We keep hearing the same complaint from fabrication shops and car body repairers. When they tack two sheets edge to edge, the clamp sits right where the torch has to go. I'd like us to make a hand-held locking welding clamp, squeezed shut like pliers, that presses on both sides of the seam at once and leaves at least 20 mm clear between. It should stay locked with no hand on it. Plan on 50,000 a year. It's a middle-priced tool: it has to feel solid, but it can't be a luxury item.

Most work is thin sheet, and on 1.5 mm sheet it should reach at least 60 mm in from the edge. Now and then it's tube or bar, so it must open to 40 mm and lock on anything up to that, set by hand without tools. I want at least 1,000 N between the jaws for no more than 300 N of hand squeeze. One finger should free it under load, with 80 N at most, even when the joints have gone dry. Both sides must really grip: if one side touches, the other shouldn't stand off by more than 0.3 mm.

It has to get into channels and frames, so keep the jaws within 75 mm wide and the locked clamp within 300 mm long at any setting. Keep it under 750 g, since people hang several on one panel. It'll live among spatter, hot metal, grinding dust and damp. Nothing outside has to fit it, so threads and the like are up to you.

---

**What the seam and the hand ask for**

I size everything for 1,100 N, a tenth above the target. The pressure points lie about 97 mm from the jaw's pivot, so the jaw must resist 1,100 × 0.097 = 107 N m. The other demands are 20 mm of free seam, spatter on every outside face, and a finger release that still works when dry.

**Decisions**

1. **A toggle.** In plain pliers with a ratchet catch, a hand 110 mm behind the pivot would need 1,000 × 97 / 110 = 880 N, against the 300 N allowed. A toggle's leverage climbs as it straightens, and it locks once past centre. Jaw carrier, moving handle, link and fixed handle form a four-bar linkage. Its pivot distances are 36 mm on the carrier, 28 mm on the moving handle and 54 mm on the link.

2. **Lock 0.8 mm past centre.** The work's reaction then pushes the toggle further shut, against a stop. That stop is the nose of the release lever, lying on the moving handle's floor, so one piece both holds the lock and breaks it.

3. **Two forks.** A solid jaw would cover the seam. Each fork is 68 mm wide with a 26 mm gap, which leaves two 21 mm prongs. The upper prongs turn down to bridge the space between the plates. Their tips narrow to 11 mm, so 36 mm is free right at the sheet, and 26 mm from 5 mm above it.

4. **Room behind the tips for sheet.** The lower pads stand 4 mm above their plate: 3.2 mm of step and 0.8 mm of pad. On 1.5 mm sheet the jaws are 2.8° out of parallel, so over 73 mm the lower plate rises 3.6 mm and still clears the sheet.

5. **Adjust at the tail.** A screw in the jaws would sit in the spatter. Mine runs in the fixed handle's tail and pushes the link's foot. Backing it out 19 mm turns the locked jaw 27°, which is 46 mm at the tips, or about 3.4 mm a turn. The 5/16-18 UNC thread has a lead angle of 3.7°, so it doesn't run back under load. A spring makes the foot follow the screw.

6. **Size the joints for the worst setting.** The toggle's thrust acts 33.8 to 36.3 mm from the jaw's pivot, so it reaches 107 / 0.0338 = 3.2 kN with the screw backed out. The jaw's pivot carries 3.3 kN with the jaws shut.
   - The 6 mm rivet there sees 3,300 / (2 × 28.3) = 58 MPa in shear.
   - The link's rivet is 5 mm and sees 3,200 / (2 × 19.6) = 82 MPa. At 6 mm, only 2.1 mm of the moving handle would stand over its hole, less than the 2.28 mm sheet. At 5 mm it is 2.6 mm.

7. **Hold the upper fork against prying.** The work pushes its tips up, so it pivots on the front of the handle's nose and its back end wants to peel down. A 14 mm tongue, brazed between the handle's cheeks, resists that.

8. **Forge the carrier.** A blanked 6 mm plate would be cheaper, but it gives the lower fork a seat only 6 mm wide. The forging has an 11 mm ledge, which keeps the tension at the rear of the braze near 55 MPa instead of about 100. It also thins to 2.4 mm at the ear, where the spring's hook must pass round.

9. **A release that changes its leverage.** The lever's tail ends 95 mm behind its rivet, 44 mm past the moving handle. At 52.5 mm, about level with that handle's end, dry joints would ask 95 to 120 N of the finger, against the 80 N allowed. Pressed 10 mm in from its end, the longer tail asks 120 × 52.5 / 85 = 74 N at most. Its cam first touches the link 16 mm from the rivet, for force, then rolls out towards 31 mm, for throw. A lever swing of 13.8° puts the toggle about 3 mm on the open side.

10. **Keep the link in the handle.** A stud on the link's foot rides behind one lip of the fixed handle's slot. A heel on the link meets the moving handle's floor at full opening, so a pull can't draw the foot out.

**How each piece is made at 50,000 a year**

- **Fixed handle:** 16MnCr5 strip, 2.28 mm, pressed to a channel. A closing die curls the lips and the tail. After brazing, the tail is tapped, and the handle is case hardened with the thread and the fork stopped off.
- **Forks:** C45 plate, 4 mm, blanked to outline and formed in one stroke, so that both prongs of a fork come out level. Hardened to 47 HRC.
- **Moving handle:** C45 strip, 2.28 mm, pressed as an open channel without undercuts. The rivet holes are pierced after forming, so they line up.
- **Link:** C45, 4.76 mm, blanked with its stud half-sheared. The 5.2 mm eye is drilled, being narrow for a punch in this plate.
- **Release lever:** DC01, 1.9 mm, case hardened. Both walls of its nose must stand under the 4.76 mm link, which forces a fold of 1.0 mm inside radius. Mild strip takes that.
- **Carrier:** 42CrMo4, drop forged and coined to 6 mm. Only the fork's seat is milled, and the holes are drilled.
- **Screw and rivets:** cold headed, the screw from 23MnB4 with rolled thread and knurl, the rivets from soft C10C that upsets well.
- **Spring:** 0.8 mm wire, 6 mm outside, 25 coils. It may be bought to drawing.

Copper brazing comes before hardening, because its heat would undo the temper. All pieces are nickel plated against damp, except the blackened spring.

**Order of assembly**

1. Braze the upper fork into the fixed handle and the lower fork onto the carrier. Tap, harden and plate.
2. Enter the link's foot at the wide front of the slot and slide it back behind the lips.
3. Bring in the carrier with its fork and set the jaw's rivet.
4. Hook the spring into the carrier's ear, then onto the handle's tab.
5. Rivet the release lever into the moving handle.
6. Offer up the moving handle and set its rivets to the carrier and the link.
7. Run in the screw. Oil the pivots, foot and thread.
8. Check both tips on a gauge plate, then lock and release.

**Check against the brief**

| Target | Verdict |
|---|---|
| 20 mm clear at the seam | Met: 26 mm at the narrowest |
| Holds with no hand on it | Met by geometry: 0.8 mm past centre on a stop. Open for knocks on the release lever |
| 60 mm reach on 1.5 mm sheet | Met: 73 mm |
| Opens to 40 mm | Met at working settings: 45 mm with the jaws set to touch, about 42 mm with the screw 1.5 mm tighter for full force. Run right in, where nothing can be clamped, it is 38 mm |
| Locks up to 40 mm, no tools | Met for size: 46 mm at the tips, set by the knob. Grip on smooth round bar isn't shown: the jaws lean 25° apart there, which takes friction of tan 12.5° = 0.22, and smooth steel may give only 0.15. The tips need notches or teeth, then a test |
| 1,000 N between the jaws | Sized for 1,100 N; to be tested |
| Squeeze up to 300 N | Estimated 165 N oiled, 225 N dry; to be tested |
| Release up to 80 N, even dry | Estimated 31 to 37 N oiled, 59 to 74 N dry; to be tested |
| Tips within 0.3 mm | Level as drawn; to be tested, as it rests on straightening after the quench. Open after full load on one prong |
| Jaws within 75 mm wide | Met: 68 mm |
| Within 300 mm long, locked | Met: 277 mm shut, 293 mm at the widest setting |
| Under 750 g | Met: 640 g |
| Spatter, heat, damp | All steel, plated except for the blackened spring; life to be tested |
| Middle price | Not costed; pieces, plating and assembly must be priced before release |

**Trade-offs and open points**

- More leverage at the release lever's nose would cost the throw that frees the toggle, so I take it at the tail. The finger travels about 20 mm there, and a knock on so long a tail can free the clamp. That isn't settled: the tail needs a guard, or the buyer must say whether a knock may free it. A 74 N push bends it at about 74 × 43 / 9.6 = 330 MPa, which rests on its hardened case. Dry joints leave only 6 N in hand, so the pivots must be kept oiled. But the brief counts them dry, so the estimate must be reworked with measured friction, and the release must be tried dry before production.
- On 40 mm work the jaws stand about 25° out of parallel. Flat-sided pieces must be held close to their edge.
- Bending alone puts 550 × 39 / 60 = 360 MPa in a lower prong. With twist I estimate 680 MPa locally, against a yield near 1,300. The forks will take a set at about twice the rating, or with the full rating on one prong. The latter could spoil the 0.3 mm at the tips, so the prongs must be stiffened or the buyer asked to rule out one-sided work. Fatigue from repeated locking is still to be worked out.
- The bends in the C45 pieces are tight, down to half a thickness inside. They need spheroidised strip and a crack check on the first articles.
- The moving handle swings wide when released, and the screw can be unscrewed right out.

design.py (build123d, millimetres) builds the pieces and their assembly, and ends with product, the parts list, where each made piece names the folder of its shop programs. Its other words: bodies: what moves as one, the first standing still; joins: how the copies of a body hold; joints: a tree, each at 0 in the pose drawn; after: joints that move first; holds_by: the pair that keeps a setting, or hand, or load; stops: copies that meet at the end of a range; loops: pins that close a linkage; couples: gears, screws, belts and cables; followers: pushed along until they touch; springs: their two ends; order: each copy with the way it comes from, and how far; show: about six seconds of the product at work; stands: false if it is held, hung or bolted down; set: formed after fitting; yearly: how many are made in a year; spec: the ratings, loads, sizes and flows of such a product.

FILE: design.py
"""Locking welding clamp, 9 inch: locked, with the jaws shut."""
import math

from build123d import *


# Linkage, as (x, z) from the screw's axis above the jaw's pivot
AXIS_HEIGHT = 67.4
A = Vector(0, -7)  # carrier in the fixed handle
B = Vector(10.7, -41.7)  # moving handle on the carrier
C = Vector(34.8, -27.1)  # link in the moving handle: 0.8 past the line from B to D, which locks the toggle
D = Vector(82.5, -1)  # middle of the link's foot
E = Vector(84.7, -28.7)  # release lever in the moving handle
TOGGLE_OPEN, LEVER_SWING, LEVER_THROW = 81.8, 13.8, 12.6  # the jaws open 45; the lever throws the toggle so far, which puts C 3.2 on the open side
FOOT_TIGHT, FOOT_TRAVEL = -3, 19  # the jaws lock on 0 to 46; about 1.5 tighter than touching springs the forks to the rated force

# Solid rivets, upset to fill both walls of a channel and spun to a stop, so that what turns between the walls stays free
RIVET_D, RIVET_HEAD_D, RIVET_HEAD_H = 6, 8.8, 2.2
LINK_RIVET_D = 5  # under the same head, so that more than one thickness of the handle stands over its hole
PIN_D, PIN_HEAD_D, PIN_HEAD_H, PIN_GRIP = 3, 6, 1.2, 13  # the lever's rivet
PLAY, BRAZE_GAP = 0.2, 0.1
RIVET_HOLE, LINK_HOLE, PIN_HOLE = RIVET_D + PLAY, LINK_RIVET_D + PLAY, PIN_D + PLAY

# Forks
FORK_T, FORK_W, FORK_GAP, FORK_BACK = 4, 68, 26, 27.5
PRONG_W, PRONG_Y = (FORK_W - FORK_GAP) / 2, (FORK_W + FORK_GAP) / 4
UPPER_SEAT, UPPER_ANGLE = Vector(-30.5, -3), 21  # top of the fork's back edge, and its slope
LOWER_SEAT, LOWER_ANGLE = Vector(-15, -33.5), 23
UPPER_REACH, UPPER_BEND_R, TIP_W, TIP_TAPER = 73.5, 3, 11, 5
TIP_GAP = 0.1  # in use the screw is set tighter, and the forks spring as the toggle passes centre
LOWER_REACH, STEP_FROM, STEP_TO, STEP_H, STEP_R = 85, 61.5, 66, 3.2, 2
TONGUE_L, TONGUE_R, FORK_FLAT = 14, 2, 0.5  # the upper fork's tongue is brazed between the cheeks and takes the prying
KEY_L, KEY_H = 10, 0.8  # a key on the carrier's seat lies in a groove coined under the lower fork
PAD_FROM, PAD_H, RIB_W = 74, 0.8, 10
UPPER_RIB, LOWER_RIB = (60, 50, 0.6), (45, 30, 1.2)  # reach of the straight part, degrees of the curved part, height
KNEE = UPPER_SEAT + Vector(FORK_T - UPPER_REACH, 0).rotate(Axis.Z, UPPER_ANGLE)
TIP_DROP = (KNEE - LOWER_SEAT).rotate(Axis.Z, -LOWER_ANGLE).Y - STEP_H - PAD_H - TIP_GAP
BITE = KNEE + Vector(0, -TIP_DROP).rotate(Axis.Z, UPPER_ANGLE)

# Fixed handle: oval sections (x, width, top, bottom), each list one smooth run
SHEET_T, CHEEKS_W, GRIP_W = 2.28, 10.9, 16
NOSE_X, NOSE_TOP, NOSE_R, NOTCH_LIP = -28.5, 11.2, 27.5, 2.5
GRIP_TOP, GRIP_BOTTOM, CURL_X, LIPS_X, SHOULDER_X = 8.1, -8.2, 59, 67, 99
NECK_X, NECK_D, TAIL_X = 108.5, 11.6, 119  # the tail is closed to a tube, brazed along its seam and tapped
CHEEKS_ROW, CURL_ROW = (12, CHEEKS_W, 9, -24), (CURL_X, GRIP_W, GRIP_TOP, -16)
GRIP = (GRIP_W, GRIP_TOP, GRIP_BOTTOM)
FIXED_ROWS = [[(NOSE_X, CHEEKS_W, NOSE_TOP, -30), CHEEKS_ROW],
              [CHEEKS_ROW, (20, 11.2, 8.6, -22), (36, 13.4, 8.2, -19), (52, 15.7, GRIP_TOP, -17), CURL_ROW],
              [CURL_ROW, (LIPS_X, *GRIP)],
              [(LIPS_X, *GRIP), (SHOULDER_X, *GRIP)],
              [(SHOULDER_X, *GRIP), (102, 15.8, 8, -8.8), (104.5, 15.4, 7.8, -9.3), (107, 14.1, 7.1, -8.1), (NECK_X + 1, 12, 6.1, -6.2)]]
CHEEK_EDGE = [(-27.5, -15), (-20.5, -21), (-11, -22.7), (1, -18.5), (17, -12.8), (33, -10), (48, -8.3), (60, -7.7)]
LIP_EDGE = [(LIPS_X, -8.3), (SHOULDER_X - 2, -8.3), (SHOULDER_X, -10), (TAIL_X, -10)]
SLOT_W, SLOT_END = 5.1, 107.5  # between the lips
MOUTH_W, MOUTH_END = 9, 71.5  # the slot's wide front end, where the link's foot is hooked in and out
TRACK_FROM, TRACK_TO, TRACK_Z = 58, 104, 5.5  # a flat coined inside the back, on which the foot bears with its whole width
TAB_X, TAB_L, TAB_W, TAB_ANGLE = 47, 8.5, 3, 50

# Adjusting screw: 5/16-18 UNC
THREAD_D, PITCH = 7.94, 1.411
SCREW_L, KNOB_D, KNOB_L, KNOB_R = 55, 14.5, 8.5, 1
SCREW_TIP_D, SCREW_TIP_L, SCREW_CONE_L = 5.5, 1, 1.5  # plain tip

# Jaw carrier, from A: corners (x, z, radius)
CARRIER_T, CARRIER_R, DRAFT, STOCK = 6, 0.8, 5, 1.2  # forged and coined, with stock on the seat alone
CARRIER_EDGE = [(-38.5, -39.5, 1.5), (-13, -27.6, 1.5), (-12.5, -14, 20), (-8, 8.5, 8), (8, 8.5, 8), (8.5, -10, 10), (12.3, -15, 6),
                (12.3, -20.5, 4), (10, -24.5, 1.5), (19.3, -35.2, 6), (6.2, -46.2, 30), (-15, -53.5, 35), (-32, -47, 20)]
SEAT_L, SEAT_W, SEAT_T, SEAT_R = 26, 11, 3.8, 1.2  # ledge under the lower fork
EAR_T, EAR_DRAFT, EAR_R, EYE, EYE_D = 2.4, 20, 2, Vector(8.5, -17.5), 4.2
EAR_EDGE = [(1.5, -16, 2), (11, -26.5, 2), (20, -26.5, 2), (20, -1, 2)]

# Moving handle, from B: sections along its back (x, z, width, corner radius), and its upper edge
WAIST_W = 9.6  # the channel closes in on the link at its rivet
MOVING_ROWS = [(-8, -14.7, CHEEKS_W, 3.8), (10, -6.3, CHEEKS_W, 3.8), (18, -2.9, WAIST_W, 3.8), (30, 1.4, WAIST_W, 3.8), (42, 4.2, 11.2, 4.4),
               (51, 5.3, 12, 5), (62, 5.7, PIN_GRIP, 5.5), (75, 4.6, PIN_GRIP, 5.5), (87, 3.3, PIN_GRIP, 6),
               (100, 2.5, 16, 7.5), (112, 2.5, 22, 10.5), (128, 2.5, 26, 12.5)]
MOVING_EDGE = [(12, 14.2), (24.5, 20), (39.5, 20.4), (61, 18.7), (75, 17.7), (88, 10.8), (101, 6.3), (112, 5.9), (126, 5.6)]
FLOOR_EDGE = [(126, -15), (17.7, -15), (9.7, -2.7)]  # with the screw backed out, the floor's front edge stops the opening on the carrier
MOVING_EAR_R, MOVING_EAR_ARC, MOVING_L, MOVING_TAIL_W = 6.3, (125, 170), 125, 14.5
MOVING_RIVETS = [(Vector(), RIVET_D), (C - B, LINK_RIVET_D), (E - B, PIN_D)]

# Release lever, from E, likewise
LEVER_T, LEVER_W, LEVER_L, LEVER_TAIL_W = 1.9, 8.1, 95, 13.5  # the tail runs on past the moving handle, so that one finger frees dry joints
# The nose lies between the link's lug and the handle's floor. Its top is a cam: it breaks the lock near the pivot, then rolls out to its tip to throw the toggle
LEVER_NOSE, NOSE_LAND, CAM_X, CAM_R = 31, 1.5, -16, 38
LEVER_ROWS = [(-34, -5, 6, 2.9), (-23, -5, 6, 2.9), (-14, -5, 6, 2.9), (-5, -5, LEVER_W, 3.6), (4, -4.5, LEVER_W, 3.6),
              (14, -2.5, LEVER_W, 3.7), (29.5, 0.4, 14, 6.6), (42, 2.7, 22, 10.5), (55, 5, 28, 13.5), (97.5, 11.9, 28, 13.5)]
LEVER_EDGE = [(-13, NOSE_LAND), (-4, 4.3), (3, 4.2), (11, 3.2), (20, 3.9), (28, 5.1), (40, 6.2), (54, 7.4), (68, 9.8), (82, 12.2), (96.5, 14.5)]

# Toggle link, from C
LINK_T, LINK_EYE_R = 4.76, 5.5
HEEL, HEEL_R = Vector(-10.5, -0.3), 1.8  # meets the handle's floor when open, so that a pull can't draw the foot out of the lips
FOOT_R, STUD_D, STUD_H = TRACK_Z - D.Y, 5.8, 1.4  # the foot rocks on the screw's tip and the handle's back; its stud rides behind a lip
SCREW_TIP = Vector(D.X + FOOT_R, 0)
LUG_Z = E.Y + NOSE_LAND - C.Y + 0.05
LINK_EDGE = [(1.4, -5.3, 0), (17, LUG_Z, 12), (35, LUG_Z, 2), (38, 11.7, 12), (50.9, 20.5, 0), (44, 31.4, 0), (27, 19.3, 2.5), (24, 14.7, 3), (19.5, 14.2, 2.5),
             (-2.1, 5.1, 0), (HEEL.X - 0.6, HEEL.Y + 1.7, 0), (HEEL.X - 0.6, HEEL.Y - 1.7, 0), (-1.7, -5.2, 0)]

SPRING_D, SPRING_WIRE, SPRING_COILS, SPRING_FREE = 6, 0.8, 25, 31.5
SPRING_TO = Vector(53.1, 4.4)  # behind the tab
SPRING_WAY = (SPRING_TO - A - EYE).normalized()
SPRING_FROM = A + EYE + SPRING_WAY * (EYE_D / 2 - SPRING_WIRE)
SPRING_L = (SPRING_TO - SPRING_FROM).length

FAR = 60  # beyond every face


def rounded(corners):
    """A face from corners (x, y, radius)."""
    with BuildSketch() as shape:
        with BuildLine():
            FilletPolyline([c[:2] for c in corners], radius=[c[2] for c in corners], close=True)
        make_face()
    return shape.sketch


def turned(profile):
    with BuildPart() as piece:
        with BuildSketch(Plane.XZ):
            add(rounded(profile))
        revolve(axis=Axis.Z)
    return piece.part


def fork_plan(reach):
    with BuildSketch() as plan:
        with Locations((-FORK_W / 2, 0)):
            Circle(FORK_W / 2)
            Rectangle(reach - FORK_W / 2, FORK_W, align=(Align.MAX, Align.CENTER))
        with Locations((-FORK_BACK, 0)):
            SlotOverall(2 * reach, FORK_GAP, align=(Align.MAX, Align.CENTER), mode=Mode.SUBTRACT)
    return plan.sketch


def upper_plan(reach):
    with BuildSketch() as plan:
        add(fork_plan(reach))
        with Locations((-FORK_FLAT, 0)):  # shoulders and tongue
            Rectangle(FAR, FAR, align=(Align.MIN, Align.CENTER), mode=Mode.SUBTRACT)
            RectangleRounded(2 * TONGUE_L, CHEEKS_W - 2 * SHEET_T - BRAZE_GAP, TONGUE_R)
    return plan.sketch


def tapered_tips():
    """Both prongs, running along +y from their tips."""
    with BuildSketch() as tips:
        with Locations((0, TIP_TAPER)):
            Rectangle(2 * FAR, 2 * FAR, align=(Align.CENTER, Align.MIN))
        with Locations((PRONG_Y, 0), (-PRONG_Y, 0)):
            Polygon((-TIP_W / 2, 0), (TIP_W / 2, 0), (PRONG_W / 2, TIP_TAPER), (-PRONG_W / 2, TIP_TAPER), align=None)
    return tips.sketch


def beads(path, height, z):
    """A rounded bead along path on one prong, and its twin on the other."""
    with BuildPart() as pair:
        for share, rise in ((1.1, -0.2), (0.75, 0.6), (0.3, 1)):
            with BuildSketch(Plane.XY.offset(z + rise * height)):
                SlotArc(path, share * RIB_W)
        loft()
        mirror(about=Plane.XZ)
    return pair.part


def ribs(reach, sweep, height, z):
    with BuildLine() as path:
        Line((-reach, PRONG_Y), (-FORK_W / 2, PRONG_Y))
        CenterArc((-FORK_W / 2, 0), PRONG_Y, 90, -sweep)
    return beads(path.wire(), height, z)


def upper_form(depth):
    """All that lies more than depth under the upper fork's outer face."""
    front, back = depth - UPPER_REACH, TONGUE_L + 5
    with BuildPart() as form:
        with BuildSketch(Plane.XZ):
            add(rounded([(back, -depth, 0), (front, -depth, UPPER_BEND_R + FORK_T - depth), (front, -FAR, 0), (back, -FAR, 0)]))
        extrude(amount=FORK_W / 2 + 5, both=True)
        add(ribs(*UPPER_RIB, -depth))
    return form.part


def make_upper_fork():
    with BuildPart() as fork:
        add(upper_form(0))
        add(upper_form(FORK_T), mode=Mode.SUBTRACT)
        extrude(upper_plan(2 * FAR), amount=FAR, both=True, mode=Mode.INTERSECT)
        with BuildSketch(Plane.YZ):
            with Locations((0, -TIP_DROP)):
                add(tapered_tips())
        extrude(amount=2 * FAR, both=True, mode=Mode.INTERSECT)
    return fork.part


def lower_form(depth):
    """All that lies more than depth under the lower fork's upper face."""
    lean = depth * math.tan(math.atan2(STEP_H, STEP_TO - STEP_FROM) / 2)
    with BuildPart() as form:
        with BuildSketch(Plane.XZ):
            add(rounded([(5, -depth, 0), (-STEP_FROM - lean, -depth, STEP_R + depth), (-STEP_TO - lean, STEP_H - depth, STEP_R + 2 * FORK_T - depth),
                         (-2 * FAR, STEP_H - depth, 0), (-2 * FAR, -20, 0), (5, -20, 0)]))
        extrude(amount=FORK_W / 2 + 5, both=True)
        add(ribs(*LOWER_RIB, -depth))
        add(beads(Line((-LOWER_REACH - 5, PRONG_Y), (-PAD_FROM, PRONG_Y)), PAD_H, STEP_H - depth))
    return form.part


def key_groove():
    with BuildPart() as groove:
        with Locations((0, 0, -FORK_T)):
            Box(2 * KEY_L + BRAZE_GAP, CARRIER_T + BRAZE_GAP, 2 * KEY_H + BRAZE_GAP)
    return groove.part


def make_lower_fork():
    with BuildPart() as fork:
        add(lower_form(0))
        add([lower_form(FORK_T), key_groove()], mode=Mode.SUBTRACT)
        extrude(fork_plan(LOWER_REACH), amount=FAR, both=True, mode=Mode.INTERSECT)
    return fork.part


def fixed_form(runs, wall):
    """All that lies more than wall inside the fixed handle's outer face."""
    with BuildPart() as form:
        with BuildSketch(Plane.YZ.offset(NOSE_X)):  # nose
            with Locations((0, NOSE_TOP - NOSE_R)):
                SlotOverall(2 * (NOSE_R - wall), CHEEKS_W - 2 * wall, rotation=90)
            split(bisect_by=Plane.XZ.offset(NOSE_R - NOSE_TOP), keep=Keep.BOTTOM)
        revolve(axis=Axis((NOSE_X, 0, NOSE_TOP - NOSE_R), (0, -1, 0)), revolution_arc=90)
        for rows in runs:
            for x, width, top, bottom in rows:
                with BuildSketch(Plane.YZ.offset(x)):
                    with Locations((0, (top + bottom) / 2)):
                        SlotOverall(top - bottom - 2 * wall, width - 2 * wall, rotation=90)
            loft()
    return form.part


def fixed_room(runs):
    """The inside of the fixed handle, with the flat track in its back."""
    with BuildPart() as room:
        add(fixed_form(runs, SHEET_T))
        with Locations((TRACK_FROM, 0, TRACK_Z)):
            Box(TRACK_TO - TRACK_FROM, SLOT_W, SHEET_T, align=(Align.MIN, Align.CENTER, Align.MAX))
            Box(TRACK_TO - TRACK_FROM, SLOT_W, SHEET_T, align=(Align.MIN, Align.CENTER, Align.MIN), mode=Mode.SUBTRACT)
    return room.part


def spring_tab():
    with BuildPart() as tab:
        with BuildSketch(Plane.XZ):
            with BuildLine():
                bend = JernArc((TAB_X, GRIP_TOP - SHEET_T / 2), (1, 0), SHEET_T, -TAB_ANGLE)
                PolarLine(bend @ 1, TAB_L - bend.length, -TAB_ANGLE)
            trace(line_width=SHEET_T)
        extrude(amount=TAB_W / 2, both=True)
    return tab.part


def fixed_channel(runs, lip_edge):
    floor = -FORK_T - BRAZE_GAP
    notch = [UPPER_SEAT + Vector(p).rotate(Axis.Z, UPPER_ANGLE) for p in ((-FAR, 0), (-FORK_FLAT, 0), (-FORK_FLAT, floor), (-NOTCH_LIP, floor))]
    with BuildPart() as channel:
        add(fixed_form(runs, 0))
        add(fixed_room(runs), mode=Mode.SUBTRACT)
        with BuildSketch(Plane.XZ):  # side outline, with the notch for the upper fork and the jaw's pivot
            with BuildLine():
                Spline(notch[-1], *CHEEK_EDGE)
                Polyline(CHEEK_EDGE[-1], *lip_edge, (TAIL_X, FAR), (notch[0].X, FAR), *notch)
            make_face()
            with Locations(A):
                Circle(RIVET_D / 2, mode=Mode.SUBTRACT)
        extrude(amount=FAR, both=True, mode=Mode.INTERSECT)
        with Locations((TAB_X, 0, GRIP_TOP)):  # window of the lanced tab
            Box(TAB_L, TAB_W, 3 * SHEET_T, align=(Align.MIN, Align.CENTER, Align.CENTER), mode=Mode.SUBTRACT)
        add(spring_tab())
    return channel.part


def thread_bore():
    with BuildPart() as bore:
        with BuildSketch(Plane.YZ.offset(TAIL_X)):
            Circle(THREAD_D / 2)
        extrude(amount=NECK_X - TAIL_X)
    return bore.part


def make_fixed_handle():
    with BuildPart() as handle:
        add(fixed_channel(FIXED_ROWS, LIP_EDGE))
        for end, width in ((SLOT_END, SLOT_W), (MOUTH_END, MOUTH_W)):  # slot between the lips
            with Locations((end, 0, 0)):
                Box(end - TRACK_FROM, width, FAR, align=(Align.MAX, Align.CENTER, Align.MAX), mode=Mode.SUBTRACT)
        with BuildSketch(Plane.YZ.offset(NECK_X)):  # threaded neck
            Circle(NECK_D / 2)
        extrude(amount=TAIL_X - NECK_X)
        add(thread_bore(), mode=Mode.SUBTRACT)
    return handle.part


def make_screw():
    """The knob's diamond knurl is rolled."""
    return turned([(0, 0, 0), (SCREW_TIP_D / 2, 0, 0.3), (SCREW_TIP_D / 2, SCREW_TIP_L, 0), (THREAD_D / 2, SCREW_TIP_L + SCREW_CONE_L, 0),
                   (THREAD_D / 2, SCREW_L, 0.2), (KNOB_D / 2, SCREW_L, KNOB_R), (KNOB_D / 2, SCREW_L + KNOB_L, KNOB_R), (0, SCREW_L + KNOB_L, 0)])


def ledge():
    with BuildSketch() as outline:
        with Locations(Location(LOWER_SEAT - A, LOWER_ANGLE) * Pos(SEAT_R, STOCK - FORK_T)):
            RectangleRounded(SEAT_L, SEAT_T + STOCK, SEAT_R, align=Align.MAX)
    return outline.sketch


def ear_recess():
    with BuildPart() as recess:
        with BuildSketch(Plane.XZ.offset(EAR_T / 2)):
            add(rounded(EAR_EDGE))
        extrude(amount=CARRIER_T / 2 + STOCK, taper=-EAR_DRAFT)
        fillet(faces().sort_by(Axis.Y)[-1].edges(), EAR_R)
    return recess.part


def carrier_forging():
    with BuildPart() as forging:
        with BuildSketch(Plane.XZ):
            add(rounded(CARRIER_EDGE))
        extrude(amount=CARRIER_T / 2, taper=DRAFT)
        fillet(faces().sort_by(Axis.Y)[0].edges(), CARRIER_R)
        with BuildSketch(Plane.XZ):  # ledge for the lower fork
            add(ledge())
        extrude(amount=SEAT_W / 2, taper=DRAFT)
        fillet(edges(Select.NEW).filter_by(GeomType.LINE).sort_by(SortBy.LENGTH)[-1], CARRIER_R)  # its root
        add(ear_recess(), mode=Mode.SUBTRACT)
        mirror(about=Plane.XZ)
    return forging.part


def make_carrier():
    with BuildPart() as carrier:
        add(carrier_forging())
        with Locations(Location((LOWER_SEAT.X - A.X, 0, LOWER_SEAT.Y - A.Y), (0, -LOWER_ANGLE, 0))):  # seat, milled round the key
            with Locations((0, 0, KEY_H - FORK_T), (-KEY_L, 0, -FORK_T)):
                Box(FAR, FAR, 2 * FORK_T, align=(Align.MAX, Align.CENTER, Align.MIN), mode=Mode.SUBTRACT)
            with Locations(*[(0, side * (CARRIER_T + SEAT_W) / 2, -FORK_T) for side in (1, -1)]):
                Box(2 * KEY_L, SEAT_W, FORK_T, align=(Align.CENTER, Align.CENTER, Align.MIN), mode=Mode.SUBTRACT)
        with BuildSketch(Plane.XZ):  # pivot holes and the spring's eye
            with Locations((0, 0), B - A):
                Circle(RIVET_HOLE / 2)
            with Locations(EYE):
                Circle(EYE_D / 2)
        extrude(amount=FAR, both=True, mode=Mode.SUBTRACT)
    return carrier.part


def trough(rows, wall, steps=48):
    """All that lies more than wall inside a channel whose back runs through rows."""
    back = Edge.make_spline([Vector(x, 0, z) for x, z, _, _ in rows])
    with BuildPart() as form:
        for k in range(steps + 1):
            place = back @ (k / steps)
            a, b = next((a, b) for a, b in zip(rows, rows[1:]) if place.X < b[0] + 0.01)
            width, corner = (a[i] + (b[i] - a[i]) * (place.X - a[0]) / (b[0] - a[0]) for i in (2, 3))
            with BuildSketch(Plane.YZ.offset(place.X)):
                with Locations((0, place.Z + wall / (back % (k / steps)).X)):
                    RectangleRounded(width - 2 * wall, 42, corner - wall, align=(Align.CENTER, Align.MIN))
        loft()
    return form.part


def tail_plan(length, width):
    with BuildSketch() as plan:
        with Locations((length, 0)):
            RectangleRounded(3 * FAR, width, width / 2 - 1, align=(Align.MAX, Align.CENTER))
    return plan.sketch


def make_moving_handle():
    with BuildPart() as handle:
        add(trough(MOVING_ROWS, 0))
        add(trough(MOVING_ROWS, SHEET_T), mode=Mode.SUBTRACT)
        with BuildSketch(Plane.XZ):  # side outline and rivet holes
            with BuildLine():
                ear = CenterArc((0, 0), MOVING_EAR_R, *MOVING_EAR_ARC)
                Spline(ear @ 0, *MOVING_EDGE, tangents=(-(ear % 0), (1, 0)))
                Polyline(MOVING_EDGE[-1], *FLOOR_EDGE, ear @ 1)
            make_face()
            for place, d in MOVING_RIVETS:
                with Locations(place):
                    Circle(d / 2, mode=Mode.SUBTRACT)
        extrude(amount=FAR, both=True, mode=Mode.INTERSECT)
        extrude(tail_plan(MOVING_L, MOVING_TAIL_W), amount=FAR, both=True, mode=Mode.INTERSECT)
    return handle.part

def make_lever():
    with BuildPart() as lever:
        add(trough(LEVER_ROWS, 0))
        add(trough(LEVER_ROWS, LEVER_T), mode=Mode.SUBTRACT)
        with BuildSketch(Plane.XZ):  # side outline and rivet hole
            with BuildLine():
                Spline(*LEVER_EDGE)
                Line(LEVER_EDGE[0], (CAM_X, NOSE_LAND))
                cam = JernArc((CAM_X, NOSE_LAND), (-1, 0), CAM_R, math.degrees(math.asin((LEVER_NOSE + CAM_X) / CAM_R)))
                Polyline(LEVER_EDGE[-1], (LEVER_EDGE[-1][0], -FAR), (-LEVER_NOSE, -FAR), cam @ 1)
            make_face()
            Circle(PIN_HOLE / 2, mode=Mode.SUBTRACT)
        extrude(amount=FAR, both=True, mode=Mode.INTERSECT)
        extrude(tail_plan(LEVER_L, LEVER_TAIL_W), amount=FAR, both=True, mode=Mode.INTERSECT)
    return lever.part


def link_outline():
    with BuildSketch() as outline:
        add(rounded(LINK_EDGE))
        Circle(LINK_EYE_R)
        with Locations(HEEL):
            Circle(HEEL_R)
        with Locations(D - C):
            Circle(FOOT_R)
    return outline.sketch

def make_link():
    with BuildPart() as link:
        with BuildSketch(Plane.XZ):
            add(link_outline())
            Circle(LINK_HOLE / 2, mode=Mode.SUBTRACT)
        extrude(amount=LINK_T / 2, both=True)
        for side, mode in ((1, Mode.ADD), (-1, Mode.SUBTRACT)):  # half-sheared stud, and its pit
            with BuildSketch(Plane.XZ.offset(side * LINK_T / 2)):
                with Locations(D - C):
                    Circle(STUD_D / 2)
            extrude(amount=STUD_H, mode=mode)
    return link.part


def rivet(d, grip, head_d, head_h):
    """As set, with a dome at each end."""
    dome = (head_d**2 / 4 + head_h**2) / (2 * head_h)
    face = grip / 2
    with BuildPart() as piece:
        with BuildSketch(Plane.XZ):
            with BuildLine():
                Polyline((head_d / 2, -face), (d / 2, -face), (d / 2, face), (head_d / 2, face))
                RadiusArc((head_d / 2, face), (0, face + head_h), -dome)
                Line((0, face + head_h), (0, -face - head_h))
                RadiusArc((0, -face - head_h), (head_d / 2, -face), -dome)
            make_face()
        revolve(axis=Axis.Z)
    return piece.part


def make_rivet():
    return rivet(RIVET_D, CHEEKS_W, RIVET_HEAD_D, RIVET_HEAD_H)


def make_link_rivet():
    return rivet(LINK_RIVET_D, WAIST_W, RIVET_HEAD_D, RIVET_HEAD_H)


def make_lever_rivet():
    return rivet(PIN_D, PIN_GRIP, PIN_HEAD_D, PIN_HEAD_H)


def make_spring():
    """The coil as a tube, with a hook at each end."""
    mean = (SPRING_D - SPRING_WIRE) / 2
    hook = 2 * mean - SPRING_WIRE
    with BuildPart() as spring:
        with BuildSketch(Plane.XY.offset(hook)):
            Circle(SPRING_D / 2)
            Circle(SPRING_D / 2 - SPRING_WIRE, mode=Mode.SUBTRACT)
        extrude(amount=SPRING_L - 2 * hook)
        with Locations(Plane.XZ):
            with Locations((0, mean), (0, SPRING_L - mean)):
                Torus(mean, SPRING_WIRE / 2)
        Box(FAR, FAR, SPRING_L, align=(Align.CENTER, Align.CENTER, Align.MIN), mode=Mode.INTERSECT)
    return spring.part


def at(point):
    return [point.X, 0, point.Y + AXIS_HEIGHT]


def way(degrees):
    return [math.cos(math.radians(degrees)), 0, math.sin(math.radians(degrees))]


ACROSS, ALONG = (90, 0, 0), (0, 90, 0)

if __name__ == "__main__":
    main_rivet = make_rivet()
    assembly = Compound(children=[
        Location((0, 0, AXIS_HEIGHT)) * make_fixed_handle(),  # Fixed handle-1
        Location(at(UPPER_SEAT), (0, -UPPER_ANGLE, 0)) * make_upper_fork(),  # Upper fork-1
        Location(at(A)) * make_carrier(),  # Jaw carrier-1
        Location(at(LOWER_SEAT), (0, -LOWER_ANGLE, 0)) * make_lower_fork(),  # Lower fork-1
        Location(at(B)) * make_moving_handle(),  # Moving handle-1
        Location(at(C)) * make_link(),  # Toggle link-1
        Location(at(E)) * make_lever(),  # Release lever-1
        Location(at(SCREW_TIP), ALONG) * make_screw(),  # Adjusting screw-1
        Plane(at(SPRING_FROM), x_dir=(0, 1, 0), z_dir=(SPRING_WAY.X, 0, SPRING_WAY.Y)).location * make_spring(),  # Spring-1
        *[Location(at(pivot), ACROSS) * main_rivet for pivot in (A, B)],  # Rivet
        Location(at(C), ACROSS) * make_link_rivet(),  # Link rivet-1
        Location(at(E), ACROSS) * make_lever_rivet(),  # Lever rivet-1
    ])

OUT, IN, BACK, UP, DOWN = [0, -1, 0], [0, 1, 0], [1, 0, 0], [0, 0, 1], [0, 0, -1]
TURN = 360 / PITCH  # degrees of the screw a millimetre
CLAMP_N = 1100

product = {
    "name": "Locking welding clamp, 9 inch",
    "yearly": 50000,
    "pieces": {
        "Fixed handle": {"folder": "fixed_handle", "material": "case-hardening steel 16MnCr5", "finish": "nickel",
                         "threads": [{"male": False, "d": THREAD_D, "pitch": PITCH, "from": [NECK_X, 0, 0], "to": [TAIL_X, 0, 0]}]},
        "Upper fork": {"folder": "upper_fork", "material": "steel C45", "finish": "nickel"},
        "Lower fork": {"folder": "lower_fork", "material": "steel C45", "finish": "nickel"},
        "Moving handle": {"folder": "moving_handle", "material": "steel C45", "finish": "nickel"},
        "Release lever": {"folder": "lever", "material": "steel DC01", "finish": "nickel"},  # mild strip for the tight fold of its nose, case hardened
        "Toggle link": {"folder": "link", "material": "steel C45", "finish": "nickel"},
        "Jaw carrier": {"folder": "carrier", "material": "alloy steel 42CrMo4", "finish": "nickel"},
        "Adjusting screw": {"folder": "screw", "material": "bolt steel 23MnB4", "finish": "nickel",
                            "threads": [{"male": True, "d": THREAD_D, "pitch": PITCH, "from": [0, 0, SCREW_TIP_L], "to": [0, 0, SCREW_L]}]},
        "Spring": {"folder": "spring", "material": "spring steel", "finish": "blackened steel"},
        "Rivet": {"folder": "rivet", "material": "cold-heading steel C10C", "finish": "nickel", "set": True},
        "Link rivet": {"folder": "link_rivet", "material": "cold-heading steel C10C", "finish": "nickel", "set": True},
        "Lever rivet": {"folder": "lever_rivet", "material": "cold-heading steel C10C", "finish": "nickel", "set": True},
    },
    "bodies": {
        "frame": ["Fixed handle-1", "Upper fork-1", "Rivet-1", "Spring-1"],
        "jaw": ["Jaw carrier-1", "Lower fork-1"],
        "handle": ["Moving handle-1", "Rivet-2", "Link rivet-1", "Lever rivet-1"],
        "link": ["Toggle link-1"],
        "lever": ["Release lever-1"],
        "screw": ["Adjusting screw-1"],
    },
    "joins": [
        # Copper brazed before hardening, clamped in furnace fixtures; tongue and key set the forks' place and heading
        ["Upper fork-1", "Fixed handle-1", "braze"], ["Lower fork-1", "Jaw carrier-1", "braze"],
        ["Rivet-1", "Fixed handle-1", "stake"], ["Rivet-2", "Moving handle-1", "stake"],
        ["Link rivet-1", "Moving handle-1", "stake"], ["Lever rivet-1", "Moving handle-1", "stake"],
    ],
    "joints": [
        {"name": "jaw", "type": "hinge", "on": "frame", "moves": "jaw", "at": at(A), "axis": OUT},
        # The screw is set with the handles open. The range is that in which the jaws lock; beyond it the screw leaves the foot and comes out
        {"name": "adjust", "type": "screw", "on": "frame", "moves": "screw", "at": at(SCREW_TIP), "axis": BACK, "pitch": PITCH,
         "range": [FOOT_TIGHT * TURN, FOOT_TRAVEL * TURN], "after": {"toggle": 40}},
        {"name": "foot", "type": "turn-slide", "on": "frame", "moves": "link", "at": at(D), "axis": BACK, "about": OUT, "range": {"slide": [FOOT_TIGHT, FOOT_TRAVEL]}},
        # The hand swings the toggle; at 0 it is past centre, and the work's reaction holds its lug on the lever's nose
        {"name": "toggle", "type": "hinge", "on": "link", "moves": "handle", "at": at(C), "axis": IN, "range": [0, TOGGLE_OPEN], "holds_by": "hand"},
        {"name": "release", "type": "hinge", "on": "handle", "moves": "lever", "at": at(E), "axis": IN, "range": [0, LEVER_SWING]},
    ],
    "loops": [{"between": ["jaw", "handle"], "at": at(B), "axis": OUT}],
    # No gearing: the screw's flat tip pushes the link's foot, and the spring makes the foot follow it back
    "couples": [{"follows": "foot.slide", "drive": "adjust", "ratio": 1 / TURN, "between": ["Toggle link-1", "Adjusting screw-1"]}],
    # The lever's nose stays on the link: pressed, it throws the toggle; its tail's weight keeps it there, and closing sets it back
    "followers": [{"joint": "release", "between": ["Release lever-1", "Toggle link-1"], "toward": 1}],
    "stops": [
        {"joint": "toggle", "at": 0, "between": ["Toggle link-1", "Release lever-1"]},
        {"joint": "toggle", "at": TOGGLE_OPEN, "between": ["Toggle link-1", "Moving handle-1"]},
        {"joint": "release", "at": 0, "between": ["Release lever-1", "Moving handle-1"]},
        {"joint": "release", "at": LEVER_SWING, "between": ["Release lever-1", "Moving handle-1"]},
    ],
    "springs": [{"copy": "Spring-1", "from": ["jaw", at(SPRING_FROM)], "to": ["frame", at(SPRING_TO)]}],
    "order": [
        {"put": ["Fixed handle-1"]},
        {"put": ["Upper fork-1"], "from": way(180 + UPPER_ANGLE), "travel": 40},
        {"put": ["Toggle link-1"], "path": [[-15, 0, 0], [0, 0, -35]]},  # in at the slot's mouth, then back behind the lips
        {"group": "lower jaw", "steps": [{"put": ["Jaw carrier-1"]}, {"put": ["Lower fork-1"], "from": way(180 + LOWER_ANGLE), "travel": 40}]},
        {"put": ["@lower jaw"], "from": DOWN, "travel": 70},
        {"put": ["Rivet-1"], "from": OUT, "travel": 25},
        {"put": ["Spring-1"], "from": DOWN, "travel": 40},  # hooked into the eye, then stretched onto the tab
        {"group": "grip", "steps": [{"put": ["Moving handle-1"]}, {"put": ["Release lever-1"], "from": UP, "travel": 25},
                                    {"put": ["Lever rivet-1"], "from": OUT, "travel": 25}]},
        {"put": ["@grip"], "from": way(-60), "travel": 40},
        {"put": ["Rivet-2", "Link rivet-1"], "from": OUT, "travel": 25},
        {"put": ["Adjusting screw-1"], "from": BACK, "travel": 35},  # then pivots, foot and thread are oiled
    ],
    "show": [
        {"move": {"toggle": LEVER_THROW}, "seconds": 0.7},
        {"move": {"toggle": TOGGLE_OPEN}, "seconds": 1.2},
        {"move": {"toggle": 0}, "seconds": 1.4},
        {"move": {"adjust": 6.5 * TURN, "toggle": 0}, "seconds": 1.5},
        {"move": {"adjust": 0, "toggle": 0}, "seconds": 1.2},
    ],
    "stands": False,
    "spec": {
        "size": [277, FORK_W, None], "grams": 640,
        "work": [{"drive": "toggle", "by": "hand", "out": "jaw", "travel": 27}],
        "loads": [{"on": "Upper fork-1", "newtons": CLAMP_N, "way": way(90 + UPPER_ANGLE), "at": at(BITE)},
                  {"on": "Lower fork-1", "newtons": CLAMP_N, "way": way(LOWER_ANGLE - 90), "at": at(BITE)}],
    },
}
